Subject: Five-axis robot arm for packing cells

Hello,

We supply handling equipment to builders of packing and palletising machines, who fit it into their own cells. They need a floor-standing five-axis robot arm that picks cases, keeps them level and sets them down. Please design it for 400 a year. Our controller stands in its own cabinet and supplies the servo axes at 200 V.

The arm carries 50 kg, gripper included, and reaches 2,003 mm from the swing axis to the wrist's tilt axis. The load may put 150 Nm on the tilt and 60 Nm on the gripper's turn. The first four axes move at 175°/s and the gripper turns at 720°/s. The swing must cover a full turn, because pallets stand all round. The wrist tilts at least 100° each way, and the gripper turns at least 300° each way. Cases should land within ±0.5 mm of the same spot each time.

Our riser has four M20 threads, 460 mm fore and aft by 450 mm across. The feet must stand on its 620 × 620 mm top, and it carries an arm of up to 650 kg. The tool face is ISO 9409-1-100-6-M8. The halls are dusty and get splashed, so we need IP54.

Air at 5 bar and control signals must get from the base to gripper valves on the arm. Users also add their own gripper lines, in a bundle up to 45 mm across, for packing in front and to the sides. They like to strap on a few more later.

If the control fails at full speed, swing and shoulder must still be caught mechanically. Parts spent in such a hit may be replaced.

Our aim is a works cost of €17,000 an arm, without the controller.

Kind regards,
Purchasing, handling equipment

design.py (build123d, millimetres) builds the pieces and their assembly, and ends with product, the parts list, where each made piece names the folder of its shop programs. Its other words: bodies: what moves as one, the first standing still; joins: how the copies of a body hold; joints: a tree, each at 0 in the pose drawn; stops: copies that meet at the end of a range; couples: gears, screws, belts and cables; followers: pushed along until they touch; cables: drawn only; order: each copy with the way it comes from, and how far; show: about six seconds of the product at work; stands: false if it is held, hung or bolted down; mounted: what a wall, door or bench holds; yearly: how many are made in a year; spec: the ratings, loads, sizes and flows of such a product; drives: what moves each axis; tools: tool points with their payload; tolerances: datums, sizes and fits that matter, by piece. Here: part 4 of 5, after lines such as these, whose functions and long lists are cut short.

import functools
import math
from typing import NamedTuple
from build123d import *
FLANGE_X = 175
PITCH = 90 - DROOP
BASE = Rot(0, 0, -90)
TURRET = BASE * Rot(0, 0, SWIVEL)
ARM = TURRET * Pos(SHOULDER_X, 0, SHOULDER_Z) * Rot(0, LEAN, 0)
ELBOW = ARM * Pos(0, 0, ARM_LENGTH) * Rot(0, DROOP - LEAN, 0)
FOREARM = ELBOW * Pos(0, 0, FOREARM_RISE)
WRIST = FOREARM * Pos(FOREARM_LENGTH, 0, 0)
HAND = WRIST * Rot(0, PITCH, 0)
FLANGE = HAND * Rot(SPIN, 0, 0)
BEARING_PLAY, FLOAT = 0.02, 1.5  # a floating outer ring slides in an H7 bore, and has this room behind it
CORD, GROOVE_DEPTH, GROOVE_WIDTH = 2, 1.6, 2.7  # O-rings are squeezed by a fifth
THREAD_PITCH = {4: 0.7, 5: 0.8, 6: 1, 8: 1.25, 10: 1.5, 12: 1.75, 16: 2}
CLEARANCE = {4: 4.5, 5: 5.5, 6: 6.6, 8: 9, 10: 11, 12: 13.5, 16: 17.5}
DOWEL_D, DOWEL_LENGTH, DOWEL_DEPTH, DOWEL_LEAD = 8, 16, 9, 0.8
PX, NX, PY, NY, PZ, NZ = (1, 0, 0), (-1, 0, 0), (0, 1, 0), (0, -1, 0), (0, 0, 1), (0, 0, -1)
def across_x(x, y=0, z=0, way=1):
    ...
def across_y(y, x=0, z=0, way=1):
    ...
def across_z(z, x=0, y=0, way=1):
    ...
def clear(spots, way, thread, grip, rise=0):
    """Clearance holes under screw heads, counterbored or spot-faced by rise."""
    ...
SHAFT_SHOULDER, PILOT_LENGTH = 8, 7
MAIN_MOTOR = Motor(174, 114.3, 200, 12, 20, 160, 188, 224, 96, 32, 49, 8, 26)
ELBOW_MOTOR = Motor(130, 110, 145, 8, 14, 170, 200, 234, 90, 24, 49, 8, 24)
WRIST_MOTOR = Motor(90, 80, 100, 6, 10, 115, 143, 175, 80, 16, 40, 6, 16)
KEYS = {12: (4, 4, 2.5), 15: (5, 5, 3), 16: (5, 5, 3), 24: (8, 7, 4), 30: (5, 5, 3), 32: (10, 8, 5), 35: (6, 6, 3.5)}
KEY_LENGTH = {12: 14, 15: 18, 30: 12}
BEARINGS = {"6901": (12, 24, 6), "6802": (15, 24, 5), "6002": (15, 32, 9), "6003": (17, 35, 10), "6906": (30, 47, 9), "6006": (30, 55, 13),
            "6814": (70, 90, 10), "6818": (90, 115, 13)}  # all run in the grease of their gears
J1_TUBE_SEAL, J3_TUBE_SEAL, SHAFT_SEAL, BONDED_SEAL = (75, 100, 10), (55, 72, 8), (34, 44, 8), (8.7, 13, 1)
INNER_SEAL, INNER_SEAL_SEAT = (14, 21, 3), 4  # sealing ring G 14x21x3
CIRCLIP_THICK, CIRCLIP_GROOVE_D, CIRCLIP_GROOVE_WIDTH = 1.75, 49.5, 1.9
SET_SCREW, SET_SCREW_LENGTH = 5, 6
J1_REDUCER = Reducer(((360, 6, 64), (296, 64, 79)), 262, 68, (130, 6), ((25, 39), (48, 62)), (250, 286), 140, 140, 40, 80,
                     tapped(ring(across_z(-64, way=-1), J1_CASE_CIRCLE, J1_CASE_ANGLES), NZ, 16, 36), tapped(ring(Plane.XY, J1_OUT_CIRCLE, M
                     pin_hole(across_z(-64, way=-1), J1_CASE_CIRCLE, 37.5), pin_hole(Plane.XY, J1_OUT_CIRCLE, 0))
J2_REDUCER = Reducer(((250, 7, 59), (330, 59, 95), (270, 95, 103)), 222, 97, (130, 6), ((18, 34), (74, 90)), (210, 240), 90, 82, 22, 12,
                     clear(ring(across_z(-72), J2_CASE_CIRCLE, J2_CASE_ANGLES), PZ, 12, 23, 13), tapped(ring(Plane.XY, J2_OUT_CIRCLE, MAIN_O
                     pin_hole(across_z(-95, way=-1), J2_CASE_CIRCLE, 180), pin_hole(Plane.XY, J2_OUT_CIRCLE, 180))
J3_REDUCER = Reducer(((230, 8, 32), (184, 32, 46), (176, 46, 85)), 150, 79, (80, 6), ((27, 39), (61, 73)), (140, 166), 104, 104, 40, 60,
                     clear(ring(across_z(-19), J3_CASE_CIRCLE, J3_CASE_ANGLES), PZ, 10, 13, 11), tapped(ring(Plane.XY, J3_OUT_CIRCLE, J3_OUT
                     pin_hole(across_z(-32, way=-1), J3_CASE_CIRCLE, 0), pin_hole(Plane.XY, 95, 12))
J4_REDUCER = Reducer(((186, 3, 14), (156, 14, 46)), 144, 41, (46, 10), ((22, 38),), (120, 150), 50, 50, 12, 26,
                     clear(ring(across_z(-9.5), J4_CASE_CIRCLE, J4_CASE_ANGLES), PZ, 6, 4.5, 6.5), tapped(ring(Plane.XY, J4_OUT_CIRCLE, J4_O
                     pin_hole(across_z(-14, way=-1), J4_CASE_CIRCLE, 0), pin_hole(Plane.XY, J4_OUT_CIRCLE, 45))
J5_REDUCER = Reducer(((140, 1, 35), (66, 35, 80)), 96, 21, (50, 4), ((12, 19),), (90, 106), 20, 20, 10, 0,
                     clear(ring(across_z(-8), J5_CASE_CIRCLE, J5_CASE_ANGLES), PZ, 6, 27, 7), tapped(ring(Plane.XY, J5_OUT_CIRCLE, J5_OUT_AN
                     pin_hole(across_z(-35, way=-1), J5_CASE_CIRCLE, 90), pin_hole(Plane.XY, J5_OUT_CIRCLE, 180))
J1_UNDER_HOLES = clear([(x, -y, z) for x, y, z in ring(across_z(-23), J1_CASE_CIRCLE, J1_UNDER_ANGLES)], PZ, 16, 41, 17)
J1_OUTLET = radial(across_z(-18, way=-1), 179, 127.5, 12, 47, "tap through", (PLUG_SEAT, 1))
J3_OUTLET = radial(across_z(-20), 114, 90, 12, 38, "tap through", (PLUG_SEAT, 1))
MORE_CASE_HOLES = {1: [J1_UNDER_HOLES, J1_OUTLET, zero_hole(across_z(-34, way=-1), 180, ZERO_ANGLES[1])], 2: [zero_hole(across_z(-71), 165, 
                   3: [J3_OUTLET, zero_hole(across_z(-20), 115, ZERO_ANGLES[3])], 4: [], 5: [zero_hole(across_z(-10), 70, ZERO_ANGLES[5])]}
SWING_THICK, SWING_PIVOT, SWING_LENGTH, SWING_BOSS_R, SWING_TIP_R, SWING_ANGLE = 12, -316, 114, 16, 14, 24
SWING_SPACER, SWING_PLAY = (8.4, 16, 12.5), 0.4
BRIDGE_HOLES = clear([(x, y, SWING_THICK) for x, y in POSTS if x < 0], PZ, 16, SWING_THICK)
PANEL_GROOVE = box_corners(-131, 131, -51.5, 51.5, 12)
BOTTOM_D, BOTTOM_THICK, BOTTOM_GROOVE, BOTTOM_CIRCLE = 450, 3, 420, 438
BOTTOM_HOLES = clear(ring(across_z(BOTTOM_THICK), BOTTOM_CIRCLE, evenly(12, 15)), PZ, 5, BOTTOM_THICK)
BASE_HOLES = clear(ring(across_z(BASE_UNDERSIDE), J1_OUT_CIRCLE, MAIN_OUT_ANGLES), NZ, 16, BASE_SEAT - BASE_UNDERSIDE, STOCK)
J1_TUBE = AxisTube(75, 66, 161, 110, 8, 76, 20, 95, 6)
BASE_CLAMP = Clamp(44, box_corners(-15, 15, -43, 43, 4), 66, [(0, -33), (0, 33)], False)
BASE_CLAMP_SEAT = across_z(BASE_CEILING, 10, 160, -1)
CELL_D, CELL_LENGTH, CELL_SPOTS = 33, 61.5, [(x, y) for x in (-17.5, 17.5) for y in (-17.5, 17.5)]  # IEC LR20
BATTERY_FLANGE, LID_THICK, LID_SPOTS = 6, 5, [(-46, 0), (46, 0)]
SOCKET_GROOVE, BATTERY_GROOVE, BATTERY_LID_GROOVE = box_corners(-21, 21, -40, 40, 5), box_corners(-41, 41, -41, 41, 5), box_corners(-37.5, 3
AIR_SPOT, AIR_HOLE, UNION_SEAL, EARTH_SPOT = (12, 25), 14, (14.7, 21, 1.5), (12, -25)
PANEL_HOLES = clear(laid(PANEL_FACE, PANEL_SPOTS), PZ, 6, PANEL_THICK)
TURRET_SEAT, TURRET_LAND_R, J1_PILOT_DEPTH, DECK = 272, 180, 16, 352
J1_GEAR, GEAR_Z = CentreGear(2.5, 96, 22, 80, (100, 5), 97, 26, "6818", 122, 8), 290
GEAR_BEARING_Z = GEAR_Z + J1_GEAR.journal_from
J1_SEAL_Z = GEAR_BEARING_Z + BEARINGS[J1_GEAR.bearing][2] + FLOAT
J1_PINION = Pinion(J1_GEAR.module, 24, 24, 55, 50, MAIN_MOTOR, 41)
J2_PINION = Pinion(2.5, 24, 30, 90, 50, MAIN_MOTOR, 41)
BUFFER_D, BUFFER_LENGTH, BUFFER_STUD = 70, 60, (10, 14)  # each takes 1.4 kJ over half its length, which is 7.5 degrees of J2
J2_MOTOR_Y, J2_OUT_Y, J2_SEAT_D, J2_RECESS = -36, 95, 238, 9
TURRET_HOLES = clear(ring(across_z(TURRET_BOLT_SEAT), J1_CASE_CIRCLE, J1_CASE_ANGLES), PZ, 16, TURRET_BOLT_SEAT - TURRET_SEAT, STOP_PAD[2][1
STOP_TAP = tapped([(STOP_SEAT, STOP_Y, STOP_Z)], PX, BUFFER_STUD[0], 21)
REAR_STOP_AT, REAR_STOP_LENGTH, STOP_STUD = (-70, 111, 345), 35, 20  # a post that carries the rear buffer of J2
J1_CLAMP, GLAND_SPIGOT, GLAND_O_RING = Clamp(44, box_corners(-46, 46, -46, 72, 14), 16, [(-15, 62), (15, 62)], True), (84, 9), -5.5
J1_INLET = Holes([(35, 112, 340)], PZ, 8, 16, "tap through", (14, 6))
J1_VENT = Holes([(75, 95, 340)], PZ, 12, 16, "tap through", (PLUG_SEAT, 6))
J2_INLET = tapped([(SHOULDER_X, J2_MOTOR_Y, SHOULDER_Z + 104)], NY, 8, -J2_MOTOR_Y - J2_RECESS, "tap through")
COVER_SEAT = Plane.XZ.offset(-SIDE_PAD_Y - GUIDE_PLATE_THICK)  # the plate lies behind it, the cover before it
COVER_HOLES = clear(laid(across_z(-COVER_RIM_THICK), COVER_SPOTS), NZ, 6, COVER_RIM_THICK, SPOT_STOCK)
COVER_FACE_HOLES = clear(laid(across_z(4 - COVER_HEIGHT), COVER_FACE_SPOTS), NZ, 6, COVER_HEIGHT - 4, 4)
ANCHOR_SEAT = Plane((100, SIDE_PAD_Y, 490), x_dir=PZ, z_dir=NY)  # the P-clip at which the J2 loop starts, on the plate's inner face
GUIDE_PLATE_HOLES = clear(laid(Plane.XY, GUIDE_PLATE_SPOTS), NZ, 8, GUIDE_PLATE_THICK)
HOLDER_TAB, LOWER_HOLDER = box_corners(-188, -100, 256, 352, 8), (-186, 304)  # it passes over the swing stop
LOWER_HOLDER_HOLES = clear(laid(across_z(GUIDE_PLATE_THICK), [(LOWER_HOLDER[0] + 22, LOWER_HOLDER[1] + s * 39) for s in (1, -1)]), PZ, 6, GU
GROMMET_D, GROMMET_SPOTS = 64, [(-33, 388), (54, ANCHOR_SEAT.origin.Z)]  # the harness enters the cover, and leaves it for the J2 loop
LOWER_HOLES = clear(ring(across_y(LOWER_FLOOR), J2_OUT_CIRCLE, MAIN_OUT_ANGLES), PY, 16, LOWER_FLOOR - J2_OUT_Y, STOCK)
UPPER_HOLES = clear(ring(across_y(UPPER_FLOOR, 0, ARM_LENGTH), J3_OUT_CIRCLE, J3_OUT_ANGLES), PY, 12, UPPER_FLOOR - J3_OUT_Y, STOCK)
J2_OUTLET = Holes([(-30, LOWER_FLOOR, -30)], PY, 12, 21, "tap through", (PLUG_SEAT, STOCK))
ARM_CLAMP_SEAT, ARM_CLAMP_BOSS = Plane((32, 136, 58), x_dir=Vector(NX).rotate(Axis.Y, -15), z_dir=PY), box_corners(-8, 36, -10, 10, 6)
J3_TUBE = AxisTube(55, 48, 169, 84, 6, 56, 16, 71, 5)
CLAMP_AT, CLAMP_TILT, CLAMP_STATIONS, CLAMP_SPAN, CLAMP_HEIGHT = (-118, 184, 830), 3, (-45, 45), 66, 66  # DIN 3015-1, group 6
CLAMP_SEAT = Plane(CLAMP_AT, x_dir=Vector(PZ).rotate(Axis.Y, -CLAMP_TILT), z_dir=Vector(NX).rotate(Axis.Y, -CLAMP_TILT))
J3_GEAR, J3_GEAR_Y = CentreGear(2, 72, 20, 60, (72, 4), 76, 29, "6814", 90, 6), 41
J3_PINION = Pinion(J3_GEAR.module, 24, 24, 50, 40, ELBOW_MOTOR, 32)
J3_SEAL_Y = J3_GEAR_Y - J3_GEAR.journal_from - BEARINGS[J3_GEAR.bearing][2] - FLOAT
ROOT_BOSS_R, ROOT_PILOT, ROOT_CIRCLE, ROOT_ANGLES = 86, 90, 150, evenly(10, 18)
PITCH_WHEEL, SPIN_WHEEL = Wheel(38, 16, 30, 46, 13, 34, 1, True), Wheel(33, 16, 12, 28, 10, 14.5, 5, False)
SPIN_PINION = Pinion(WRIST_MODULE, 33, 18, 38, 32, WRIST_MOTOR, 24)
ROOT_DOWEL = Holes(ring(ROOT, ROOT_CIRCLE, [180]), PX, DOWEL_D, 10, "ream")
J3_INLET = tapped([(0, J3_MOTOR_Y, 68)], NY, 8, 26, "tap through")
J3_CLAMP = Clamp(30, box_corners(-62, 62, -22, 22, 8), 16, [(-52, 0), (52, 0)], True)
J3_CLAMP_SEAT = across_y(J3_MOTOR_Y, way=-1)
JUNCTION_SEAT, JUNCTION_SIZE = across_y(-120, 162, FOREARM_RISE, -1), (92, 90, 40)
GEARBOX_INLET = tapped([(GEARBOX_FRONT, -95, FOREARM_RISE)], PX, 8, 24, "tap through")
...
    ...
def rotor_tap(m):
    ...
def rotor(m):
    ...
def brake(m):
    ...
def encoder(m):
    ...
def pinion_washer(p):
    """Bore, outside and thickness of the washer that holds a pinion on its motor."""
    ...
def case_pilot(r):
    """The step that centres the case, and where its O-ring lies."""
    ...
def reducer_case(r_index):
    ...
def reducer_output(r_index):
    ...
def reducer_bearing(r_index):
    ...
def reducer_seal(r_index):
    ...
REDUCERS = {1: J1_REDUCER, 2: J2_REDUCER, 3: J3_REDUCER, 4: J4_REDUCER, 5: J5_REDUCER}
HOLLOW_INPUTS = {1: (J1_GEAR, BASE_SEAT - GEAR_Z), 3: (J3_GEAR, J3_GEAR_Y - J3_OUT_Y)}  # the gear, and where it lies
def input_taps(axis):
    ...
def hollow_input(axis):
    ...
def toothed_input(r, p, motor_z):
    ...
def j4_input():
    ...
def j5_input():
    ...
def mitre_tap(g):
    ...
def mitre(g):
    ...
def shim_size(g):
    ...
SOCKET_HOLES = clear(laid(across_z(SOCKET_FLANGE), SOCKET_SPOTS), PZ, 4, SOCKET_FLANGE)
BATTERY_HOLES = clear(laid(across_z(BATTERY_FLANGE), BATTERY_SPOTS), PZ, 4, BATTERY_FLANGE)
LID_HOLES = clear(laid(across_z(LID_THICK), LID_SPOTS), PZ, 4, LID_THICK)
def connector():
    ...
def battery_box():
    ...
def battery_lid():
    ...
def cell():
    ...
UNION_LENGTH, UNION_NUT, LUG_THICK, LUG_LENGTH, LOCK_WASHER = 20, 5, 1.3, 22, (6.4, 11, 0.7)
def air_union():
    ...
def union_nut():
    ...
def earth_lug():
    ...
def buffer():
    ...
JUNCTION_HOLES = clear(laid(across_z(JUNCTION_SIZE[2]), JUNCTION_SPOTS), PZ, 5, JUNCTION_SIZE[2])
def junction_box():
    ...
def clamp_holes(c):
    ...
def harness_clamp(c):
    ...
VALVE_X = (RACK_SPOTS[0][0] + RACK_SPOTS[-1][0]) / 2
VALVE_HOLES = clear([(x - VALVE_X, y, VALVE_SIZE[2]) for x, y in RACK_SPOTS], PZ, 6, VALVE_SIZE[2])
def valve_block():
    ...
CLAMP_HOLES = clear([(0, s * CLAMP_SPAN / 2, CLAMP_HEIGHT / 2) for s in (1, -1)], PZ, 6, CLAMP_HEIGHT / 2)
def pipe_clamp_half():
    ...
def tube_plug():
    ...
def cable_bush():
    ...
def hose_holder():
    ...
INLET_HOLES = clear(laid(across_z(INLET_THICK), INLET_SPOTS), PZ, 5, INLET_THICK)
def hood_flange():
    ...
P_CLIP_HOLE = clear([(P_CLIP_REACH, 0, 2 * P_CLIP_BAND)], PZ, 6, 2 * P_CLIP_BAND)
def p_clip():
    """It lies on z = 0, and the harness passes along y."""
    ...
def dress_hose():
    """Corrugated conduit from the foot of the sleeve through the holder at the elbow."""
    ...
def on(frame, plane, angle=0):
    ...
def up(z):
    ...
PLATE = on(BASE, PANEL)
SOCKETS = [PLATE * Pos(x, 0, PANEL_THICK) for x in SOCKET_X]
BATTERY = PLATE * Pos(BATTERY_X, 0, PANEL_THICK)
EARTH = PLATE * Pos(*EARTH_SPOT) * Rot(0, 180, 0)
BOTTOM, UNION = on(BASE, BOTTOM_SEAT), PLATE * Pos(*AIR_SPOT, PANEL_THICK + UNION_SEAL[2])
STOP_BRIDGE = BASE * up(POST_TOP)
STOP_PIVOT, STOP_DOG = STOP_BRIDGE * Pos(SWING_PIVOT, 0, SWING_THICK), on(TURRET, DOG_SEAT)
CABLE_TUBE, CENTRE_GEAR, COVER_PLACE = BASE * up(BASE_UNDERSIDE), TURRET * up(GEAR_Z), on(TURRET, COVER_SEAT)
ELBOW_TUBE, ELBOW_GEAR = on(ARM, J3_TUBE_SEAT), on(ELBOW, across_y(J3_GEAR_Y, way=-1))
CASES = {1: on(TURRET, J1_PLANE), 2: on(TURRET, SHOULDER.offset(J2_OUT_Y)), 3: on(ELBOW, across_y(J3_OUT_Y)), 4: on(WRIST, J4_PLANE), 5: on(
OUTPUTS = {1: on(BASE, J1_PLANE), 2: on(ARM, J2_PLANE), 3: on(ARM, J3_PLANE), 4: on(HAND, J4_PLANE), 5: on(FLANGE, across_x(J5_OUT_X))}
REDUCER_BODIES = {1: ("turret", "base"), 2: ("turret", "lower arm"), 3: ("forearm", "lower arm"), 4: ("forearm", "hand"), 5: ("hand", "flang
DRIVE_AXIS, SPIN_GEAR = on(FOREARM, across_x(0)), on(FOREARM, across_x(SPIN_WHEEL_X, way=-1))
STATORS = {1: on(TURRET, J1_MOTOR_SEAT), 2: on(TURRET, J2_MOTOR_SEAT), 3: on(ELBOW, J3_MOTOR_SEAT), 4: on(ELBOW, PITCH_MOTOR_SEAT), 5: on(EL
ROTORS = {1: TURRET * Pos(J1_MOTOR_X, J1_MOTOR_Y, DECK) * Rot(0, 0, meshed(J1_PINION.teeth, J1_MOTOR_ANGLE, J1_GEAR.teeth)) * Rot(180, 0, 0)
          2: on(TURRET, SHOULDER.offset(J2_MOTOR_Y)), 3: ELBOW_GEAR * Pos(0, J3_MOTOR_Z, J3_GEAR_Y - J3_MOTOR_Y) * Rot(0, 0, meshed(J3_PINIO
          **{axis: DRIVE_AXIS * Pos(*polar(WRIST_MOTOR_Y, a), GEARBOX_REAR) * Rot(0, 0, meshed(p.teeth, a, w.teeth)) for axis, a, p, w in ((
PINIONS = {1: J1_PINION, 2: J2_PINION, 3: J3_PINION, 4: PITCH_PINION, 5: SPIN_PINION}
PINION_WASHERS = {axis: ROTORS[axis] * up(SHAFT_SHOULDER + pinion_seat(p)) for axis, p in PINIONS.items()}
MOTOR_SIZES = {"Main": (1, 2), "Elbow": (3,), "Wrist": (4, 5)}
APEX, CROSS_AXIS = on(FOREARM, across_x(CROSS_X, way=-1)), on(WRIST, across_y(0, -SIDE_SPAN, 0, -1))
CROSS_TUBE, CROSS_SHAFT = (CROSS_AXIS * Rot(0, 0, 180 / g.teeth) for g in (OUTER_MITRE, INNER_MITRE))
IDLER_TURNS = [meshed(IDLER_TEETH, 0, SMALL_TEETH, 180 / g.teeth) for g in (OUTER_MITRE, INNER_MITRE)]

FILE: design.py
PITCH_TURN, SPIN_TURN = ((-meshed(LARGE_TEETH, 0, IDLER_TEETH, turned_by) - carried) % (360 / LARGE_TEETH) for turned_by, carried in zip(IDLER_TURNS, (0, PITCH)))
J4_INPUT, SPIN_AXIS, J5_MITRE = on(WRIST, J4_PLANE, PITCH_TURN), on(HAND, across_y(0), SPIN_TURN), on(HAND, across_x(0), 90 - SPIN_TURN)
SMALL_PITCH_GEAR, LARGE_PITCH_GEAR = CROSS_TUBE * up(PITCH_TRAIN + SIDE_FACE) * Rot(180, 0, 0), J4_INPUT * up(-PITCH_TRAIN - SIDE_FACE - J4_OUT_Y)
SMALL_SPIN_GEAR, LARGE_SPIN_GEAR = CROSS_SHAFT * up(SPIN_TRAIN), SPIN_AXIS * up(-SPIN_TRAIN) * Rot(180, 0, 0)
IDLER_POST = on(WRIST, IDLER_SEAT)
IDLERS = [IDLER_POST * up(train + WRIST_SIDE) * Rot(0, 0, turned_by) for train, turned_by in zip((PITCH_TRAIN, SPIN_TRAIN), IDLER_TURNS)]
GEAR_COVER, WRIST_COVER, TOOL = on(WRIST, across_y(WRIST_SIDE, way=-1)), on(HAND, across_y(HAND_FACE)), on(FLANGE, across_x(FLANGE_X))
HOOD, JUNCTION, STOP_POST = on(ELBOW, HOOD_PLANE), on(ELBOW, JUNCTION_SEAT), TURRET * Pos(REAR_STOP_AT)
BUFFERS = [TURRET * seats(STOP_TAP)[0], STOP_POST * up(REAR_STOP_LENGTH)]
P_CLIPS = [(on(ARM, ARM_CLAMP_SEAT), "lower arm"), (on(TURRET, ANCHOR_SEAT), "turret")]
HARNESS_CLAMPS = {"Base": (BASE_CLAMP, on(BASE, BASE_CLAMP_SEAT), "base", 80), "Turret": (J1_CLAMP, TURRET * up(DECK), "turret", 30),
                  "Elbow": (J3_CLAMP, on(ELBOW, J3_CLAMP_SEAT), "forearm", 30)}  # clamp, place, body, screws' length
BAR, GUIDE, GUIDE_TUBE = on(ARM, BAR_PLANE), on(ARM, GUIDE_SEAT), on(ARM, CLAMP_SEAT.offset(CLAMP_HEIGHT / 2))
HOOD_FLANGE = on(HOOD, INLET_SEAT)
HOLDERS = [on(GUIDE, HOLDER_PLANE), on(TURRET, across_x(LOWER_HOLDER[0], COVER_SEAT.origin.Y + HOLDER_FOOT, LOWER_HOLDER[1]))]
CLAMP_HALVES = [GUIDE_TUBE * Pos(x, 0) * Rot(0, angle, 0) for angle in (180, 0) for x in CLAMP_STATIONS]
VALVE, POST = RACK * Pos(VALVE_X, 0, RACK_THICK), on(RACK, RAMP) * Pos(POST_AT[0], -POST_AT[1])
RING = POST * up(POST_LENGTH + CLAMP_RING_FLAT) * Rot(0, 0, CLAMP_RING_TURN) * Rot(0, 90, 0)
MANIFOLD = on(RACK, RAMP) * Pos(MANIFOLD_FROM, -MANIFOLD_Y, MANIFOLD_FLAT) * Rot(0, 90, 0)
ROD = on(RACK, TAB) * Pos(*ROD_AT, -RACK_THICK) * Rot(180, 0, 0)
HANGER_PLACES = [ROD * up(z - HANGER_THICK / 2) * Rot(0, 0, angle) for z, angle in HANGERS]
MITRE_WASHERS = [place * up(INNER_MITRE.front) * Rot(180, 0, 0) for place in (APEX, CROSS_SHAFT)]
MITRE_WASHER = (4.3, 16, 2.5)
BONDED_SEALS = [HAND * seat for seat in seats(HAND_HOLES) if abs(seat.position.Z) < HAND_ROOM[2]]  # under the screws that lie in the grease
TUBE_PLUGS = [GUIDE_TUBE * Rot(0, 90, 0) * up(z) * Rot(angle, 0, 0) for z, angle in zip(GUIDE_TUBE_Z, (180, 0))]
CABLE_BUSHES = [COVER_PLACE * Pos(spot) for spot in GROMMET_SPOTS]
MITRES = {"Pitch": (OUTER_MITRE, [(APEX, "drive tube"), (CROSS_TUBE, "cross tube")]), "Spin": (INNER_MITRE, [(APEX, "inner shaft"), (CROSS_SHAFT, "cross shaft")]),
          "Flange": (HAND_MITRE, [(SPIN_AXIS, "spin shaft"), (J5_MITRE, "J5 input")])}
SHIMS = {name: [(place * up(g.back), body) for place, body in places] for name, (g, places) in MITRES.items()}

# O-rings on spigots: name -> diameter of the bore, and the place and body of each
O_RINGS = {
    "Main output O-ring": (J1_REDUCER.spigot[0], [(OUTPUTS[axis] * up(J1_REDUCER.spigot[1] / 2), body) for axis, body in ((1, "base"), (2, "lower arm"))]),
    "J3 output O-ring": (J3_REDUCER.spigot[0], [(OUTPUTS[3] * up(J3_REDUCER.spigot[1] / 2), "lower arm")]),
    "J4 output O-ring": (J4_REDUCER.spigot[0], [(OUTPUTS[4] * up(J4_REDUCER.spigot[1] / 2), "hand")]),
    "Tube O-ring": (J1_TUBE.pilot, [(CABLE_TUBE * up(J1_TUBE.pilot_length / 2), "base")]),
    "Gland O-ring": (GLAND_SPIGOT[0], [(TURRET * up(DECK + GLAND_O_RING), "turret")]),
    "Elbow tube O-ring": (J3_TUBE.pilot, [(ELBOW_TUBE * up(J3_TUBE.pilot_length / 2), "lower arm")]),
    "Root O-ring": (ROOT_PILOT, [(DRIVE_AXIS * up((FOREARM_ENDS[0] + ROOT_FLANGE[0]) / 2), "forearm")]),
    "Neck O-ring": (NECK_PILOT, [(DRIVE_AXIS * up((FOREARM_ENDS[1] + NECK_FLANGE[1]) / 2), "forearm")])}

# Bearings: size -> place, body of the inner ring, body of the outer ring
BEARING_SEATS = {
    "6818": [(TURRET * up(GEAR_BEARING_Z), "J1 input", "turret")],
    "6814": [(ELBOW_GEAR * up(J3_GEAR.journal_from), "J3 input", "forearm")],
    "6906": [(DRIVE_AXIS * up(z), "drive tube", "forearm") for z in (FOREARM_ENDS[0], TUBE_SHOULDERS[1])],
    "6006": [(CROSS_AXIS * up(z), "cross tube", "forearm") for z in (CROSS_BEARING, CARTRIDGE_SHOULDERS[1] + FLOAT)],
    "6901": [(DRIVE_AXIS * up(z), "inner shaft", "drive tube") for z in (TUBE_REAR, TUBE_FRONT - NARROW)] + [(CROSS_AXIS * up(z), "cross shaft", "cross tube") for z in (INNER_SEAT, CROSS_END - NARROW)],
    "6003": [(IDLER_POST * up(z), "forearm", body) for z, body in zip(IDLER_BEARINGS, ("pitch idler", "spin idler"))],
    "6802": [(SPIN_AXIS * up(-CROSS_END), "spin shaft", "J4 input")],
    "6002": [(SPIN_AXIS * up(z), "spin shaft", "hand") for z in (SPIN_SHOULDER - BEARINGS["6002"][2], HAND_FACE)]}
WAVE_WASHERS = {"6906": [(on(FOREARM, across_x(TUBE_SHOULDERS[0] + FLOAT, way=-1)), "forearm")], "6006": [(CROSS_AXIS * up(CARTRIDGE_SHOULDERS[1]), "forearm")],
                "6901": [(on(FOREARM, across_x(DRIVE_TUBE_BORES[0][2], way=-1)), "drive tube"), (CROSS_AXIS * up(CROSS_TUBE_BORES[2][1]), "cross tube")],
                "6002": [(SPIN_AXIS * up(SPIN_SHOULDER - floating_seat("6002")[1]), "hand")]}
TUBE_SEALS = [on(TURRET, across_z(J1_SEAL_Z + J1_TUBE_SEAL[2] + 1, way=-1)), on(ELBOW, across_y(J3_SEAL_Y - J3_TUBE_SEAL[2] - 1))]
SHAFT_SEALS = [on(FOREARM, across_x(end - way * depth, way=way)) for (end, way, *_), depth in zip(FOREARM_SEATS, SEAL_DEPTHS)]
INNER_SEALS = [on(FOREARM, across_x(end - way * (depth + INNER_SEAL_SEAT), way=way)) for end, way, _, depth in TUBE_ENDS]
NEEDLES = [on(FOREARM, across_x(end - way * NEEDLE_DEPTH, way=way)) for end, way, *_ in TUBE_ENDS]
SHAFT_KEYS = [(DRIVE_AXIS, DRIVE_TUBE_KEYS, "drive tube"), (CROSS_TUBE, CROSS_TUBE_KEYS, "cross tube"), (DRIVE_AXIS, INNER_SHAFT_KEYS, "inner shaft"), (CROSS_SHAFT, CROSS_SHAFT_KEYS, "cross shaft"),
              (SPIN_AXIS, SPIN_SHAFT_KEYS, "spin shaft"), (J5_MITRE, SPIN_SHAFT_KEYS[1:], "J5 input")]
KEY_SEATS = {d: [(place * up(z), body) for place, keys, body in SHAFT_KEYS for size, z in keys if size == d] for d in KEY_LENGTH}
HUBS = [(DRIVE_AXIS * up(PITCH_WHEEL_X), PITCH_WHEEL, wheel_tap, "drive tube"), (SPIN_GEAR, SPIN_WHEEL, wheel_tap, "inner shaft"),
        (APEX, OUTER_MITRE, mitre_tap, "drive tube"), (CROSS_TUBE, OUTER_MITRE, mitre_tap, "cross tube"), (SPIN_AXIS, HAND_MITRE, mitre_tap, "spin shaft"), (J5_MITRE, HAND_MITRE, mitre_tap, "J5 input"),
        (SMALL_PITCH_GEAR, SMALL_PITCH_WHEEL, wheel_tap, "cross tube"), (SMALL_SPIN_GEAR, SMALL_SPIN_WHEEL, wheel_tap, "cross shaft"),
        (LARGE_PITCH_GEAR, LARGE_PITCH_WHEEL, wheel_tap, "J4 input"), (LARGE_SPIN_GEAR, LARGE_SPIN_WHEEL, wheel_tap, "spin shaft")]
HUB_SCREWS = [(place * seats(tap(hub), SET_SCREW_LENGTH - tap(hub).depth)[0], body) for place, hub, tap, body in HUBS]
HANGER_SCREW = (8, 12)
HANGER_SCREWS = [place * seats(HANGER_TAP, HANGER_SCREW[1] - HANGER_TAP.depth + 0.05)[0] for place in HANGER_PLACES]

DOWELS = [(ELBOW * seats(ROOT_DOWEL, -DOWEL_LENGTH / 2)[0], "forearm"), (WRIST * seats(NECK_DOWEL, -DOWEL_LENGTH / 2)[0], "forearm"), (OUTPUTS[5] * seats(FLANGE_DOWEL, -DOWEL_LENGTH / 2)[0], "flange"),
          *[(HAND * seat, "hand") for seat in seats(HAND_DOWELS, -DOWEL_LENGTH / 2)]]
DIAMOND_PINS = [(on(place, Plane(hole.spots[0], x_dir=hole.spots[0][:2], z_dir=-Vector(hole.way))), body)
                for axis, r in REDUCERS.items() for place, hole, body in zip((CASES[axis], OUTPUTS[axis]), (r.case_pin, r.out_pin), REDUCER_BODIES[axis])]
PIN_SEATS = {"Base": (2,), "Turret": (1, 3), "Lower arm": (4, 6), "Elbow casing": (5,), "Wrist body": (7,), "Tilting housing": (8, 9), "Tool flange": (10,)}  # the diamond pins that each link carries
INLETS = [(TURRET, J1_INLET, "turret"), (TURRET, J2_INLET, "turret"), (ELBOW, J3_INLET, "forearm"), (ELBOW, GEARBOX_INLET, "forearm"), (WRIST, NECK_INLET, "forearm"), (HAND, HAND_INLET, "hand"),
          (GEAR_COVER, GEAR_COVER_INLET, "forearm")]
OUTLETS = [(TURRET, J1_VENT, "turret"), (ARM, J2_OUTLET, "lower arm"), (CASES[3], J3_OUTLET, "forearm"), (ELBOW, GEARBOX_OUTLET, "forearm"), (WRIST, NECK_OUTLET, "forearm"), (HAND, HAND_OUTLET, "hand"),
           (GEAR_COVER, GEAR_COVER_OUTLET, "forearm"), (CASES[1], J1_OUTLET, "turret")]
NIPPLES, PLUGS = ([(frame * seats(port)[0], body) for frame, port, body in ports] for ports in (INLETS, OUTLETS))


def under_washer(thread, thick):
    return clear([(0, 0, thick)], PZ, thread, thick)


# Cap screws of grade 12.9, set with medium threadlocker: name -> length, clearance holes, and the place and body of each piece that has them
SCREWS = {
    "J1 output screw": (55, BASE_HOLES, [(BASE, "base")]),
    "Tube screw": (20, tube_holes(J1_TUBE), [(CABLE_TUBE, "base")]),
    "Elbow tube screw": (16, tube_holes(J3_TUBE), [(ELBOW_TUBE, "lower arm")]),
    **{f"{name} clamp screw": (length, clamp_holes(c), [(place, body)]) for name, (c, place, body, length) in HARNESS_CLAMPS.items()},
    "Panel screw": (16, PANEL_HOLES, [(PLATE, "base")]),
    "Bottom screw": (10, BOTTOM_HOLES, [(BOTTOM, "base")]),
    "Bridge screw": (40, BRIDGE_HOLES, [(STOP_BRIDGE, "base")]),
    "Lever screw": (25, under_washer(8, SWING_SPACER[2] + IDLER_WASHER[2]), [(STOP_PIVOT, "base")]),
    "Dog screw": (55, DOG_HOLE, [(STOP_DOG, "turret")]),
    "Connector screw": (10, SOCKET_HOLES, [(place, "base") for place in SOCKETS]),
    "Battery box screw": (10, BATTERY_HOLES, [(BATTERY, "base")]),
    "Battery lid screw": (10, LID_HOLES, [(BATTERY * up(BATTERY_FLANGE), "base")]),
    "Earth screw": (8, under_washer(6, LUG_THICK + LOCK_WASHER[2]), [(EARTH, "base")]),
    "Centre gear screw": (25, gear_holes(J1_GEAR), [(CENTRE_GEAR, "J1 input")]),
    "Elbow gear screw": (25, gear_holes(J3_GEAR), [(ELBOW_GEAR, "J3 input")]),
    "J1 case screw": (70, J1_UNDER_HOLES, [(CASES[1], "turret")]),
    "Turret screw": (80, TURRET_HOLES, [(TURRET, "turret")]),
    "J2 case screw": (45, J2_REDUCER.case_holes, [(CASES[2], "turret")]),
    "Main motor screw": (35, motor_holes(MAIN_MOTOR), [(STATORS[axis], "turret") for axis in MOTOR_SIZES["Main"]]),
    "Main pinion screw": (25, under_washer(8, pinion_washer(J1_PINION)[2]), [(PINION_WASHERS[axis], f"J{axis} rotor") for axis in (1, 2, 3)]),
    "Wrist pinion screw": (16, under_washer(6, pinion_washer(SPIN_PINION)[2]), [(PINION_WASHERS[axis], f"J{axis} rotor") for axis in (4, 5)]),
    "Cable plate screw": (20, GUIDE_PLATE_HOLES, [(COVER_PLACE, "turret")]),
    "Cable cover screw": (12, COVER_HOLES, [(COVER_PLACE, "turret")]),
    "Cover face screw": (50, COVER_FACE_HOLES, [(COVER_PLACE, "turret")]),
    "Shoulder clamp screw": (10, P_CLIP_HOLE, P_CLIPS),
    "Shoulder screw": (55, LOWER_HOLES, [(ARM, "lower arm")]),
    "J3 output screw": (45, UPPER_HOLES, [(ARM, "lower arm")]),
    "J3 case screw": (35, J3_REDUCER.case_holes, [(CASES[3], "forearm")]),
    "Elbow motor screw": (30, motor_holes(ELBOW_MOTOR), [(STATORS[3], "forearm")]),
    "Wrist motor screw": (20, motor_holes(WRIST_MOTOR), [(STATORS[axis], "forearm") for axis in MOTOR_SIZES["Wrist"]]),
    "Root screw": (30, ROOT_HOLES, [(FOREARM, "forearm")]),
    "Neck screw": (35, NECK_HOLES, [(FOREARM, "forearm")]),
    "Mitre screw": (10, under_washer(4, MITRE_WASHER[2]), list(zip(MITRE_WASHERS, ("inner shaft", "cross shaft")))),
    "J4 case screw": (16, J4_REDUCER.case_holes, [(CASES[4], "forearm")]),
    "Cartridge screw": (16, CARTRIDGE_HOLES, [(CROSS_AXIS, "forearm")]),
    "Idler screw": (65, under_washer(8, IDLER_WASHER[2]), [(IDLER_POST * up(IDLER_TOP), "forearm")]),
    "Gear cover screw": (20, GEAR_COVER_HOLES, [(GEAR_COVER, "forearm")]),
    "J4 output screw": (25, HAND_HOLES._replace(spots=[spot for spot in HAND_HOLES.spots if abs(spot[2]) > HAND_HALF]), [(HAND, "hand")]),
    "J4 sealed screw": (25, under_washer(8, BONDED_SEAL[2]), [(place, "hand") for place in BONDED_SEALS]),
    "J5 case screw": (40, J5_REDUCER.case_holes, [(CASES[5], "hand")]),
    "Wrist cover screw": (20, HAND_LID_HOLES, [(WRIST_COVER, "hand")]),
    "Flange screw": (25, FLANGE_HOLES, [(OUTPUTS[5], "flange")]),
    "Tool screw": (20, TOOL_HOLES, [(TOOL, "flange")]),
    "Hood screw": (12, HOOD_HOLES, [(HOOD, "forearm")]),
    "Junction screw": (50, JUNCTION_HOLES, [(JUNCTION, "forearm")]),
    "Rack screw": (50, VALVE_HOLES, [(VALVE, "forearm")]),
    "Post screw": (55, POST_HOLE, [(RACK, "forearm")]),
    "Ring screw": (12, under_washer(8, 0), [(RING * seats(tap)[0], "forearm") for tap in RIM_SCREW_TAPS]),
    "Hose end screw": (20, MANIFOLD_HOLES, [(RACK, "forearm")]),
    "Outrigger screw": (25, ROD_HOLE, [(RACK, "forearm")]),
    "Bar screw": (90, BAR_HOLES, [(BAR, "lower arm")]),
    "Sleeve screw": (20, SLEEVE_HOLES, [(BAR, "lower arm")]),
    "Guide screw": (16, GUIDE_HOLES, [(GUIDE, "lower arm")]),
    "Holder screw": (20, HOSE_CLAMP_HOLES, [(GUIDE, "lower arm")]),
    "Hood flange screw": (10, INLET_HOLES, [(HOOD_FLANGE, "forearm")]),
    "Lower holder screw": (20, LOWER_HOLDER_HOLES, [(COVER_PLACE, "turret")]),
    "Clamp screw": (75, CLAMP_HOLES, [(place, "lower arm") for place in CLAMP_HALVES[2:]])}


def screw_size(name):
    length, holes, _ = SCREWS[name]
    return next(thread for thread, d in CLEARANCE.items() if d == holes.d), length


def screw_seats(name):
    _, holes, places = SCREWS[name]
    return [(place * seat, body) for place, body in places for seat in seats(holes)]


def screws(name):
    return [place * cap_screw(*screw_size(name)) for place, _ in screw_seats(name)]


def motor_parts(size, part):
    return [(ROTORS if part is rotor else STATORS)[axis] * part(PINIONS[axis].motor) for axis in MOTOR_SIZES[size]]


def motor_bearings(size):
    return [STATORS[axis] * up(z) * motor_bearing(PINIONS[axis].motor) for axis in MOTOR_SIZES[size] for z in motor_bearing_z(PINIONS[axis].motor)]


def motor_o_rings(size):
    return [STATORS[axis] * up(PILOT_LENGTH / 2) * o_ring(PINIONS[axis].motor.pilot) for axis in MOTOR_SIZES[size]]


def main_bearings(axis):
    return [CASES[axis] * up(-z) * reducer_bearing(axis) for _, z in REDUCERS[axis].rings]


def case_o_ring(axis):
    d, z = case_pilot(REDUCERS[axis])
    return CASES[axis] * up(z) * o_ring(d)


def o_rings(name):
    pilot, places = O_RINGS[name]
    return [place * o_ring(pilot) for place, _ in places]


def bearing_rings(size, part):
    return [place * part(size) for place, *_ in BEARING_SEATS[size]]


def wave_washers(size):
    return [place * wave_washer(size) for place, _ in WAVE_WASHERS[size]]


def mitres(name):
    g, places = MITRES[name]
    return [place * mitre(g) for place, _ in places]


def shims(name):
    return [place * washer(*shim_size(MITRES[name][0])) for place, _ in SHIMS[name]]


def placed_clamp(name):
    c, place, *_ = HARNESS_CLAMPS[name]
    return place * harness_clamp(c)


if __name__ == "__main__":
    socket, d_cell, nipple, drain_plug, clamp_half, holder, hanger = connector(), cell(), grease_nipple(), grease_plug(), pipe_clamp_half(), hose_holder(), make_hose_hanger()
    idler, clip, bumper, plug_cap, bush, socket_seal = make_idler_gear(), p_clip(), buffer(), tube_plug(), cable_bush(), face_o_ring(outline(SOCKET_GROOVE))
    assembly = Compound(children=[
        BASE * make_base(),  # Base-1
        CABLE_TUBE * make_cable_tube(),  # Cable tube-1
        PLATE * make_connector_plate(),  # Connector plate-1
        BOTTOM * make_bottom_plate(),  # Bottom plate-1
        STOP_BRIDGE * make_stop_bridge(),  # Stop bridge-1
        STOP_BRIDGE * up(SWING_THICK) * make_stop_yoke(),  # Stop yoke-1
        STOP_PIVOT * up((SWING_SPACER[2] - SWING_THICK) / 2) * Rot(0, 0, 180) * make_stop_lever(),  # Stop lever-1
        TURRET * make_turret(),  # Turret-1
        CENTRE_GEAR * make_centre_gear(),  # Centre gear-1
        STOP_POST * make_stop_post(),  # Stop post-1
        STOP_DOG * make_stop_dog(),  # Stop dog-1
        ROTORS[1] * up(SHAFT_SHOULDER) * make_j1_pinion(),  # J1 pinion-1
        ROTORS[2] * up(SHAFT_SHOULDER) * make_j2_input_gear(),  # J2 input gear-1
        ROTORS[3] * up(SHAFT_SHOULDER) * make_j3_input_gear(),  # J3 input gear-1
        ROTORS[4] * up(SHAFT_SHOULDER) * make_pitch_pinion(),  # Pitch pinion-1
        ROTORS[5] * up(SHAFT_SHOULDER) * make_spin_pinion(),  # Spin pinion-1
        COVER_PLACE * make_cable_plate(),  # Cable plate-1
        COVER_PLACE * make_cable_cover(),  # Cable cover-1
        ARM * make_lower_arm(),  # Lower arm-1
        ELBOW * make_elbow_casing(),  # Elbow casing-1
        ELBOW_GEAR * make_elbow_gear(),  # Elbow gear-1
        ELBOW_TUBE * make_elbow_tube(),  # Elbow tube-1
        HOOD * make_elbow_hood(),  # Elbow hood-1
        FOREARM * make_forearm(),  # Forearm-1
        DRIVE_AXIS * make_drive_tube(),  # Drive tube-1
        DRIVE_AXIS * make_inner_shaft(),  # Inner shaft-1
        DRIVE_AXIS * up(PITCH_WHEEL_X) * make_pitch_gear(),  # Pitch gear-1
        SPIN_GEAR * make_spin_gear(),  # Spin gear-1
        WRIST * make_wrist_body(),  # Wrist body-1
        CROSS_AXIS * make_cartridge(),  # Cartridge-1
        CROSS_TUBE * make_cross_tube(),  # Cross tube-1
        CROSS_SHAFT * make_cross_shaft(),  # Cross shaft-1
        SMALL_PITCH_GEAR * make_small_pitch_gear(),  # Small pitch gear-1
        LARGE_PITCH_GEAR * make_large_pitch_gear(),  # Large pitch gear-1
        SMALL_SPIN_GEAR * make_small_spin_gear(),  # Small spin gear-1
        LARGE_SPIN_GEAR * make_large_spin_gear(),  # Large spin gear-1
        *[place * idler for place in IDLERS],  # Idler gear
        IDLER_POST * make_idler_post(),  # Idler post-1
        GEAR_COVER * make_gear_cover(),  # Gear cover-1
        HAND * make_tilting_housing(),  # Tilting housing-1
        SPIN_AXIS * make_spin_shaft(),  # Spin shaft-1
        SPIN_AXIS * make_spacer(),  # Spacer-1
        WRIST_COVER * make_wrist_cover(),  # Wrist cover-1
        OUTPUTS[5] * make_tool_flange(),  # Tool flange-1
        TOOL * make_tool_plate(),  # Tool plate-1
        BAR * make_bar_foot(),  # Bar foot-1
        BAR * make_hose_bar(),  # Hose bar-1
        on(ARM, SLEEVE_PLANE) * make_hose_sleeve(),  # Hose sleeve-1
        GUIDE * make_hose_guide(),  # Hose guide-1
        GUIDE * up(-GUIDE_BAND) * make_guide_band(),  # Guide band-1
        on(GUIDE, SADDLE_PLANE) * make_hose_saddle(),  # Hose saddle-1
        GUIDE_TUBE * Rot(0, 90, 0) * make_guide_tube(),  # Guide tube-1
        RACK * make_dress_rack(),  # Dress rack-1
        POST * make_ring_post(),  # Ring post-1
        RING * make_hose_ring(),  # Hose ring-1
        MANIFOLD * make_hose_end(),  # Hose end-1
        ROD * make_outrigger(),  # Outrigger-1
        *[place * hanger for place in HANGER_PLACES],  # Hose hanger
        *motor_parts("Main", stator),  # Main motor stator
        *motor_parts("Main", rotor),  # Main motor rotor
        *motor_parts("Main", brake),  # Main motor brake
        *motor_parts("Main", encoder),  # Main motor encoder
        *motor_bearings("Main"),  # Main motor bearing
        *motor_parts("Main", motor_seal),  # Main motor seal
        *motor_o_rings("Main"),  # Main motor O-ring
        *motor_parts("Elbow", stator),  # Elbow motor stator
        *motor_parts("Elbow", rotor),  # Elbow motor rotor
        *motor_parts("Elbow", brake),  # Elbow motor brake
        *motor_parts("Elbow", encoder),  # Elbow motor encoder
        *motor_bearings("Elbow"),  # Elbow motor bearing
        *motor_parts("Elbow", motor_seal),  # Elbow motor seal
        *motor_o_rings("Elbow"),  # Elbow motor O-ring
        *motor_parts("Wrist", stator),  # Wrist motor stator
        *motor_parts("Wrist", rotor),  # Wrist motor rotor
        *motor_parts("Wrist", brake),  # Wrist motor brake
        *motor_parts("Wrist", encoder),  # Wrist motor encoder
        *motor_bearings("Wrist"),  # Wrist motor bearing
        *motor_parts("Wrist", motor_seal),  # Wrist motor seal
        *motor_o_rings("Wrist"),  # Wrist motor O-ring
        *[PINION_WASHERS[axis] * washer(*pinion_washer(J1_PINION)) for axis in MOTOR_SIZES["Main"]],  # Main pinion washer
        *[PINION_WASHERS[axis] * washer(*pinion_washer(J3_PINION)) for axis in MOTOR_SIZES["Elbow"]],  # Elbow pinion washer
        *[PINION_WASHERS[axis] * washer(*pinion_washer(SPIN_PINION)) for axis in MOTOR_SIZES["Wrist"]],  # Wrist pinion washer
        CASES[1] * reducer_case(1),  # J1 reducer case-1
        OUTPUTS[1] * reducer_output(1),  # J1 reducer output-1
        CASES[1] * hollow_input(1),  # J1 reducer input-1
        *main_bearings(1),  # J1 reducer bearing
        CASES[1] * reducer_seal(1),  # J1 reducer seal-1
        case_o_ring(1),  # J1 reducer O-ring-1

        CASES[2] * reducer_case(2),  # J2 reducer case-1
        OUTPUTS[2] * reducer_output(2),  # J2 reducer output-1
        CASES[2] * toothed_input(J2_REDUCER, J2_PINION, J2_MOTOR_Y - J2_OUT_Y),  # J2 reducer input-1
        *main_bearings(2),  # J2 reducer bearing
        CASES[2] * reducer_seal(2),  # J2 reducer seal-1
        case_o_ring(2),  # J2 reducer O-ring-1
        CASES[3] * reducer_case(3),  # J3 reducer case-1
        OUTPUTS[3] * reducer_output(3),  # J3 reducer output-1
        CASES[3] * hollow_input(3),  # J3 reducer input-1
        *main_bearings(3),  # J3 reducer bearing
        CASES[3] * reducer_seal(3),  # J3 reducer seal-1
        case_o_ring(3),  # J3 reducer O-ring-1
        CASES[4] * reducer_case(4),  # J4 reducer case-1
        OUTPUTS[4] * reducer_output(4),  # J4 reducer output-1
        J4_INPUT * j4_input(),  # J4 reducer input-1
        *main_bearings(4),  # J4 reducer bearing
        CASES[4] * reducer_seal(4),  # J4 reducer seal-1
        case_o_ring(4),  # J4 reducer O-ring-1
        CASES[5] * reducer_case(5),  # J5 reducer case-1
        OUTPUTS[5] * reducer_output(5),  # J5 reducer output-1
        J5_MITRE * up(J5_OUT_X) * j5_input(),  # J5 reducer input-1
        *main_bearings(5),  # J5 reducer bearing
        CASES[5] * reducer_seal(5),  # J5 reducer seal-1
        case_o_ring(5),  # J5 reducer O-ring-1
        *mitres("Pitch"),  # Pitch mitre gear
        *shims("Pitch"),  # Pitch mitre shim
        *mitres("Spin"),  # Spin mitre gear
        *shims("Spin"),  # Spin mitre shim
        *mitres("Flange"),  # Flange mitre gear
        *shims("Flange"),  # Flange mitre shim
        *[place * washer(*MITRE_WASHER) for place in MITRE_WASHERS],  # Mitre washer
        IDLER_POST * up(IDLER_BEARINGS[1] - IDLER_SPACER[2]) * washer(*IDLER_SPACER),  # Idler spacer-1
        IDLER_POST * up(IDLER_TOP) * washer(*IDLER_WASHER),  # Idler washer-1
        *bearing_rings("6818", inner_ring),  # Bearing 6818 inner ring
        *bearing_rings("6818", outer_ring),  # Bearing 6818 outer ring
        *bearing_rings("6814", inner_ring),  # Bearing 6814 inner ring
        *bearing_rings("6814", outer_ring),  # Bearing 6814 outer ring
        *bearing_rings("6906", inner_ring),  # Bearing 6906 inner ring
        *bearing_rings("6906", outer_ring),  # Bearing 6906 outer ring
        *bearing_rings("6006", inner_ring),  # Bearing 6006 inner ring
        *bearing_rings("6006", outer_ring),  # Bearing 6006 outer ring
        *bearing_rings("6901", inner_ring),  # Bearing 6901 inner ring
        *bearing_rings("6901", outer_ring),  # Bearing 6901 outer ring
        *bearing_rings("6003", inner_ring),  # Bearing 6003 inner ring
        *bearing_rings("6003", outer_ring),  # Bearing 6003 outer ring
        *bearing_rings("6802", inner_ring),  # Bearing 6802 inner ring
        *bearing_rings("6802", outer_ring),  # Bearing 6802 outer ring
        *bearing_rings("6002", inner_ring),  # Bearing 6002 inner ring
        *bearing_rings("6002", outer_ring),  # Bearing 6002 outer ring
        on(FOREARM, CIRCLIP_FLANK) * retaining_ring(),  # Retaining ring-1
        *wave_washers("6906"),  # Wave washer 6906
        *wave_washers("6006"),  # Wave washer 6006
        *wave_washers("6901"),  # Wave washer 6901
        *wave_washers("6002"),  # Wave washer 6002
        TUBE_SEALS[0] * lip_seal(*J1_TUBE_SEAL),  # Tube seal-1
        TUBE_SEALS[1] * lip_seal(*J3_TUBE_SEAL),  # Elbow tube seal-1
        *[place * lip_seal(*SHAFT_SEAL) for place in SHAFT_SEALS],  # Shaft seal
        *[place * sealing_ring(*INNER_SEAL) for place in INNER_SEALS],  # Inner shaft seal
        *[place * needle_bearing() for place in NEEDLES],  # Needle bearing
        *o_rings("Main output O-ring"),  # Main output O-ring
        *o_rings("J3 output O-ring"),  # J3 output O-ring
        *o_rings("J4 output O-ring"),  # J4 output O-ring
        *o_rings("Tube O-ring"),  # Tube O-ring
        *o_rings("Root O-ring"),  # Root O-ring
        *o_rings("Neck O-ring"),  # Neck O-ring
        *o_rings("Elbow tube O-ring"),  # Elbow tube O-ring
        WRIST_COVER * face_o_ring(outline(LID_GROOVE)),  # Cover O-ring-1
        GEAR_COVER * face_o_ring(loop(*GEAR_COVER_GROOVE)),  # Gear cover O-ring-1
        BOTTOM * Rot(180, 0, 0) * face_o_ring(disc(BOTTOM_GROOVE)),  # Bottom O-ring-1
        PLATE * Rot(180, 0, 0) * face_o_ring(outline(PANEL_GROOVE)),  # Panel O-ring-1
        *[place * socket_seal for place in SOCKETS],  # Connector seal
        BATTERY * face_o_ring(outline(BATTERY_GROOVE)),  # Battery box seal-1
        BATTERY * up(BATTERY_FLANGE) * face_o_ring(outline(BATTERY_LID_GROOVE)),  # Battery lid seal-1
        *o_rings("Gland O-ring"),  # Gland O-ring
        *[place * washer(*BONDED_SEAL) for place in BONDED_SEALS],  # Bonded seal
        *[place * key(30) for place, _ in KEY_SEATS[30]],  # Tube key
        *[place * key(15) for place, _ in KEY_SEATS[15]],  # Spin shaft key
        *[place * key(12) for place, _ in KEY_SEATS[12]],  # Shaft key
        *[place * set_screw(SET_SCREW, SET_SCREW_LENGTH) for place, _ in HUB_SCREWS],  # Hub set screw
        *[place * set_screw(*HANGER_SCREW) for place in HANGER_SCREWS],  # Hanger set screw
        *[place * dowel() for place, _ in DOWELS],  # Dowel
        *[place * diamond_pin() for place, _ in DIAMOND_PINS],  # Diamond pin
        *[place * nipple for place, _ in NIPPLES],  # Grease nipple
        *[place * drain_plug for place, _ in PLUGS],  # Grease plug
        *[place * bumper for place in BUFFERS],  # Buffer
        STOP_POST * up(STOP_STUD / 2) * set_screw(BUFFER_STUD[0], STOP_STUD),  # Stop stud-1
        STOP_PIVOT * washer(*SWING_SPACER),  # Stop spacer-1
        STOP_PIVOT * up(SWING_SPACER[2]) * washer(*IDLER_WASHER),  # Stop washer-1
        SOCKETS[0] * socket,  # Power connector-1
        SOCKETS[1] * socket,  # Signal connector-1
        BATTERY * battery_box(),  # Battery box-1
        BATTERY * up(BATTERY_FLANGE) * battery_lid(),  # Battery lid-1
        *[BATTERY * Pos(x, y, BATTERY_FLANGE - CELL_LENGTH) * d_cell for x, y in CELL_SPOTS],  # Cell
        UNION * air_union(),  # Air union-1
        UNION * up(-UNION_SEAL[2]) * washer(*UNION_SEAL),  # Union seal-1
        PLATE * Pos(*AIR_SPOT) * union_nut(),  # Union nut-1
        EARTH * Rot(0, 0, 90) * earth_lug(),  # Earth lug-1
        EARTH * up(LUG_THICK) * washer(*LOCK_WASHER),  # Lock washer-1
        JUNCTION * junction_box(),  # Junction box-1
        VALVE * valve_block(),  # Valve block-1
        *[place * clamp_half for place in CLAMP_HALVES],  # Pipe clamp half
        *[place * plug_cap for place in TUBE_PLUGS],  # Tube plug
        *[place * bush for place in CABLE_BUSHES],  # Cable bush
        *[place * holder for place in HOLDERS],  # Hose holder
        ARM * dress_hose(),  # Dress hose-1
        HOOD_FLANGE * hood_flange(),  # Hood flange-1
        placed_clamp("Base"),  # Base clamp-1
        placed_clamp("Turret"),  # Turret clamp-1
        *[place * clip for place, _ in P_CLIPS],  # Shoulder clamp
        placed_clamp("Elbow"),  # Elbow clamp-1
        *screws("J1 output screw"),  # J1 output screw
        *screws("Tube screw"),  # Tube screw
        *screws("Elbow tube screw"),  # Elbow tube screw
        *screws("Base clamp screw"),  # Base clamp screw
        *screws("Turret clamp screw"),  # Turret clamp screw
        *screws("Shoulder clamp screw"),  # Shoulder clamp screw
        *screws("Elbow clamp screw"),  # Elbow clamp screw
        *screws("Panel screw"),  # Panel screw
        *screws("Bottom screw"),  # Bottom screw
        *screws("Bridge screw"),  # Bridge screw
        *screws("Lever screw"),  # Lever screw
        *screws("Dog screw"),  # Dog screw
        *screws("Connector screw"),  # Connector screw
        *screws("Battery box screw"),  # Battery box screw
        *screws("Battery lid screw"),  # Battery lid screw
        *screws("Earth screw"),  # Earth screw
        *screws("Centre gear screw"),  # Centre gear screw
        *screws("Elbow gear screw"),  # Elbow gear screw
        *screws("J1 case screw"),  # J1 case screw
        *screws("Turret screw"),  # Turret screw
        *screws("J2 case screw"),  # J2 case screw
        *screws("Main motor screw"),  # Main motor screw
        *screws("Main pinion screw"),  # Main pinion screw
        *screws("Wrist pinion screw"),  # Wrist pinion screw
        *screws("Cable plate screw"),  # Cable plate screw
        *screws("Cable cover screw"),  # Cable cover screw
        *screws("Cover face screw"),  # Cover face screw
        *screws("Shoulder screw"),  # Shoulder screw
        *screws("J3 output screw"),  # J3 output screw
        *screws("J3 case screw"),  # J3 case screw
        *screws("Elbow motor screw"),  # Elbow motor screw
        *screws("Wrist motor screw"),  # Wrist motor screw
        *screws("Root screw"),  # Root screw
        *screws("Neck screw"),  # Neck screw
        *screws("Mitre screw"),  # Mitre screw
        *screws("J4 case screw"),  # J4 case screw
        *screws("Cartridge screw"),  # Cartridge screw
        *screws("Idler screw"),  # Idler screw
        *screws("Gear cover screw"),  # Gear cover screw
        *screws("J4 output screw"),  # J4 output screw
        *screws("J4 sealed screw"),  # J4 sealed screw
        *screws("J5 case screw"),  # J5 case screw
        *screws("Wrist cover screw"),  # Wrist cover screw
        *screws("Flange screw"),  # Flange screw
        *screws("Tool screw"),  # Tool screw
        *screws("Hood screw"),  # Hood screw
        *screws("Junction screw"),  # Junction screw
        *screws("Rack screw"),  # Rack screw
        *screws("Post screw"),  # Post screw
        *screws("Ring screw"),  # Ring screw
        *screws("Hose end screw"),  # Hose end screw
        *screws("Outrigger screw"),  # Outrigger screw
        *screws("Bar screw"),  # Bar screw
        *screws("Sleeve screw"),  # Sleeve screw
        *screws("Guide screw"),  # Guide screw
        *screws("Holder screw"),  # Holder screw
        *screws("Hood flange screw"),  # Hood flange screw
        *screws("Lower holder screw"),  # Lower holder screw
        *screws("Clamp screw"),  # Clamp screw
    ])


# ---- The product

YELLOW, GREY, BLACK, RED = "#f2c200 paint", "#4a4a48 paint", "#18181a paint", "#c0201a plastic"
# Elbow casing, forearm, wrist body and tilting housing are A356-T6, solution treated and aged before the first cut; the grade is named without its temper
ALLOY, CAST_ALLOY, SHEET, PLATE_STEEL, STOP_STEEL, GEAR_STEEL = "aluminium 6061-T6", "aluminium A356", "steel DC01", "mild steel S235", "structural steel S355", "case-hardening steel 16MnCr5"
MADE = {
    "Base": ("cast iron", GREY), "Cable tube": ("steel C45", "steel"), "Connector plate": (PLATE_STEEL, GREY), "Turret": ("ductile iron", YELLOW),
    **{name: (GEAR_STEEL, "steel") for name in ("Centre gear", "J1 pinion", "J2 input gear", "J3 input gear", "Pitch pinion", "Spin pinion", "Pitch gear", "Spin gear")},
    "Cable plate": (PLATE_STEEL, YELLOW), "Lower arm": ("ductile iron", YELLOW), "Elbow hood": (PLATE_STEEL, YELLOW), "Wrist cover": (ALLOY, YELLOW),
    **{name: (CAST_ALLOY, YELLOW) for name in ("Cable cover", "Elbow casing", "Forearm", "Wrist body", "Gear cover", "Tilting housing")},
    **{name: ("hardened shaft steel", "steel") for name in ("Drive tube", "Inner shaft")}, **{name: ("steel C45", "steel") for name in ("Cross tube", "Cross shaft", "Spin shaft", "Spacer", "Cartridge")},
    "Tool flange": ("alloy steel 42CrMo4", "blackened steel"), "Tool plate": (ALLOY, "#8f97a8 paint"), "Hose sleeve": ("acetal (POM)", "white plastic"),
    "Hose guide": (PLATE_STEEL, "#6e6c66 paint"), "Guide band": (SHEET, "#6e6c66 paint"), **{name: (PLATE_STEEL, BLACK) for name in ("Hose bar", "Guide tube", "Dress rack")},
    "Bar foot": (ALLOY, YELLOW), **{name: (ALLOY, BLACK) for name in ("Ring post", "Hose ring", "Hose end", "Outrigger", "Hose hanger")}, "Idler post": ("steel C45", "steel"),
    **{name: (GEAR_STEEL, "steel") for name in ("Elbow gear", "Small pitch gear", "Large pitch gear", "Small spin gear", "Large spin gear", "Idler gear")},
    "Elbow tube": ("steel C45", "steel"), "Stop post": ("steel C45", "blackened steel"), "Bottom plate": (PLATE_STEEL, GREY),
    "Stop bridge": (STOP_STEEL, GREY), "Stop yoke": (STOP_STEEL, GREY), "Stop lever": (STOP_STEEL, "zinc steel"), "Hose saddle": (SHEET, "#6e6c66 paint"), "Stop dog": ("steel C45", YELLOW)}
MOTOR_DATA = {"Main": ("AC servo motor 200 V 4.5 kW 25 Nm (76 peak) 4000 rpm with oil seal, 90 V brake and absolute encoder", 12600, 7000, 2400, 400, 300, 12),
              "Elbow": ("AC servo motor 200 V 2.5 kW 12 Nm (46 peak) 4000 rpm with oil seal, 90 V brake and absolute encoder", 6800, 4200, 1400, 300, 150, 10),
              "Wrist": ("AC servo motor 200 V 1 kW 4 Nm (8.8 peak) 5000 rpm with oil seal, 90 V brake and absolute encoder", 2800, 1500, 650, 200, 75, 6)}  # grams of stator, rotor, brake, encoder, bearing, seal
REDUCER_DATA = {1: ("hollow cycloidal reducer 33:1, 3200 Nm", 22300, 24000, 3600, 1700, 50), 2: ("cycloidal reducer 135:1, 3100 Nm", 17000, 23500, 2500, 1350, 40),
                3: ("hollow cycloidal reducer 41:1, 1250 Nm", 6400, 6000, 2200, 590, 30), 4: ("hollow strain wave reducer 50:1, 260 Nm, with cross roller bearing 120 x 150 x 16", 1600, 3500, 900, 720, 20),
                5: ("low-backlash planetary reducer 16:1, 100 Nm", 1900, 1150, 280, 135, 15)}  # grams of case, output, input, bearing, seal


def bought(name, finish, material, grams, *taps):
    return {"bought": name, "finish": finish, "material": material, "grams": grams, **({"threads": [thread for tap in taps for thread in tap]} if taps else {})}


def female(holes):
    depth = holes.depth if "through" in holes.kind else holes.depth - 2 * THREAD_PITCH[holes.d]
    return [{"male": False, "d": holes.d, "pitch": THREAD_PITCH[holes.d], "from": list(spot), "to": list(Vector(spot) - Vector(holes.way) * depth)} for spot in holes.spots]


def thread(d, length, pitch=None, male=True):
    return [{"male": male, "d": d, "pitch": pitch or THREAD_PITCH[d], "from": [0, 0, 0], "to": [0, 0, -length]}]


def o_ring_piece(pilot):
    return {"bought": f"ORING {o_ring_bore(pilot)}x{CORD}", "material": "rubber NBR"}


def motor_pieces(size):
    (name, *grams), p = MOTOR_DATA[size], PINIONS[MOTOR_SIZES[size][0]]
    return {f"{size} motor stator": bought(name, BLACK, "steel", grams[0]), f"{size} motor rotor": bought(name, "steel", "steel", grams[1], female(rotor_tap(p.motor))),
            f"{size} motor brake": bought(name, BLACK, "steel", grams[2]), f"{size} motor encoder": bought(name, RED, "PA6-GF30", grams[3]),
            f"{size} motor bearing": bought(name, "steel", "bearing steel 100Cr6", grams[4]), f"{size} motor seal": bought(name, "black rubber", "rubber FKM", grams[5]),
            f"{size} motor O-ring": o_ring_piece(p.motor.pilot),
            f"{size} pinion washer": {"bought": "shaft end washer {:g} x {:g} x {:g}".format(*pinion_washer(p)), "finish": "blackened steel", "material": "steel C45"}}


def reducer_pieces(axis):
    (name, *grams), r = REDUCER_DATA[axis], REDUCERS[axis]
    return {f"J{axis} reducer case": bought(name, BLACK, "steel", grams[0], *[female(holes) for holes in (r.case_holes, *MORE_CASE_HOLES[axis]) if "tap" in holes.kind]),
            f"J{axis} reducer output": bought(name, "blackened steel", "steel", grams[1], female(r.out_taps)),
            f"J{axis} reducer input": bought(name, "steel", "steel", grams[2], *([female(input_taps(axis))] if axis in HOLLOW_INPUTS else [])),
            f"J{axis} reducer bearing": bought(name, "steel", "bearing steel 100Cr6", grams[3]), f"J{axis} reducer seal": bought(name, "black rubber", "rubber NBR", grams[4]),
            f"J{axis} reducer O-ring": o_ring_piece(case_pilot(r)[0])}


def mitre_piece(g, grams):
    return bought(f"hardened and ground Zerol mitre gear, of a matched pair, module {g.module:g}, {g.teeth} teeth, bored to {g.bore} with keyway", "steel", GEAR_STEEL, grams, *([female(mitre_tap(g))] if g.screw_at else []))


def wave_washer_piece(size):
    name = "bearing preload wave washer {:g} x {:g} x {:g}, {:g} high when free".format(*wave_washer_size(size), WAVE_THICK, WAVE_FREE[size])
    return {"bought": name, "finish": "blackened steel", "material": "spring steel", "flexible": True}


def bearing_piece(size):
    d, outside, width = BEARINGS[size]
    return {"bought": f"BEARING {size}"} if d <= 25 else {"bought": f"ball bearing {size}, {d} x {outside} x {width}", "finish": "steel", "material": "bearing steel 100Cr6"}


KEY_NAMES = {30: "Tube key", 15: "Spin shaft key", 12: "Shaft key"}
PIECES = {
    **{name: {"folder": name.lower().replace(" ", "_"), "material": material, "finish": finish} for name, (material, finish) in MADE.items()},
    **{name: piece for size in MOTOR_SIZES for name, piece in motor_pieces(size).items()},
    **{name: piece for axis in REDUCERS for name, piece in reducer_pieces(axis).items()},
    **{f"Bearing {size} {part} ring": bearing_piece(size) for size in BEARING_SEATS for part in ("inner", "outer")},
    **{name: {"bought": "ISO4762 M{}x{}".format(*screw_size(name)), "finish": "blackened steel"} for name in SCREWS},
    **{name: {"bought": f"parallel key DIN 6885 A {KEYS[d][0]}x{KEYS[d][1]}x{KEY_LENGTH[d]}", "finish": "steel", "material": "steel C45"} for d, name in KEY_NAMES.items()},
    "Pitch mitre gear": mitre_piece(OUTER_MITRE, 215), "Spin mitre gear": mitre_piece(INNER_MITRE, 60), "Flange mitre gear": mitre_piece(HAND_MITRE, 180),
    "Mitre washer": {"bought": "shaft end washer {:g} x {:g} x {:g}".format(*MITRE_WASHER), "finish": "blackened steel", "material": "steel C45"},
    **{f"{name} mitre shim": {"bought": "shim ring {:g} x {:g} x {:g}, from a set in steps of 0.05".format(*shim_size(g)), "finish": "steel", "material": "spring steel"} for name, (g, _) in MITRES.items()},
    **{f"Wave washer {size}": wave_washer_piece(size) for size in WAVE_WASHERS},
    "Retaining ring": {"bought": f"circlip DIN 472 {BEARINGS['6906'][1]} x {CIRCLIP_THICK:g}, from a set in steps of 0.05", "finish": "blackened steel", "material": "spring steel", "flexible": True},
    "Idler spacer": {"bought": "ground spacer ring {:g} x {:g} x {:g}".format(*IDLER_SPACER), "finish": "steel", "material": "steel C45"},
    "Idler washer": {"bought": "shaft end washer {:g} x {:g} x {:g}".format(*IDLER_WASHER), "finish": "blackened steel", "material": "steel C45"},
    **{name: o_ring_piece(pilot) for name, (pilot, _) in O_RINGS.items()},
    "Cover O-ring": bought("O-ring 132 x 2", "black rubber", "rubber NBR", 2),
    "Gear cover O-ring": bought("O-ring 222 x 2", "black rubber", "rubber NBR", 3),
    **{name: bought(f"O-ring {bore_d} x {CORD}", "black rubber", "rubber NBR", grams) for name, bore_d, grams in (
        ("Bottom O-ring", 418, 5), ("Panel O-ring", 224, 3), ("Connector seal", 73, 1), ("Battery box seal", 100, 1), ("Battery lid seal", 86, 1))},
    "Union seal": bought("bonded seal washer {:g} x {:g} x {:g}".format(*UNION_SEAL), "zinc steel", "steel", 1.5),
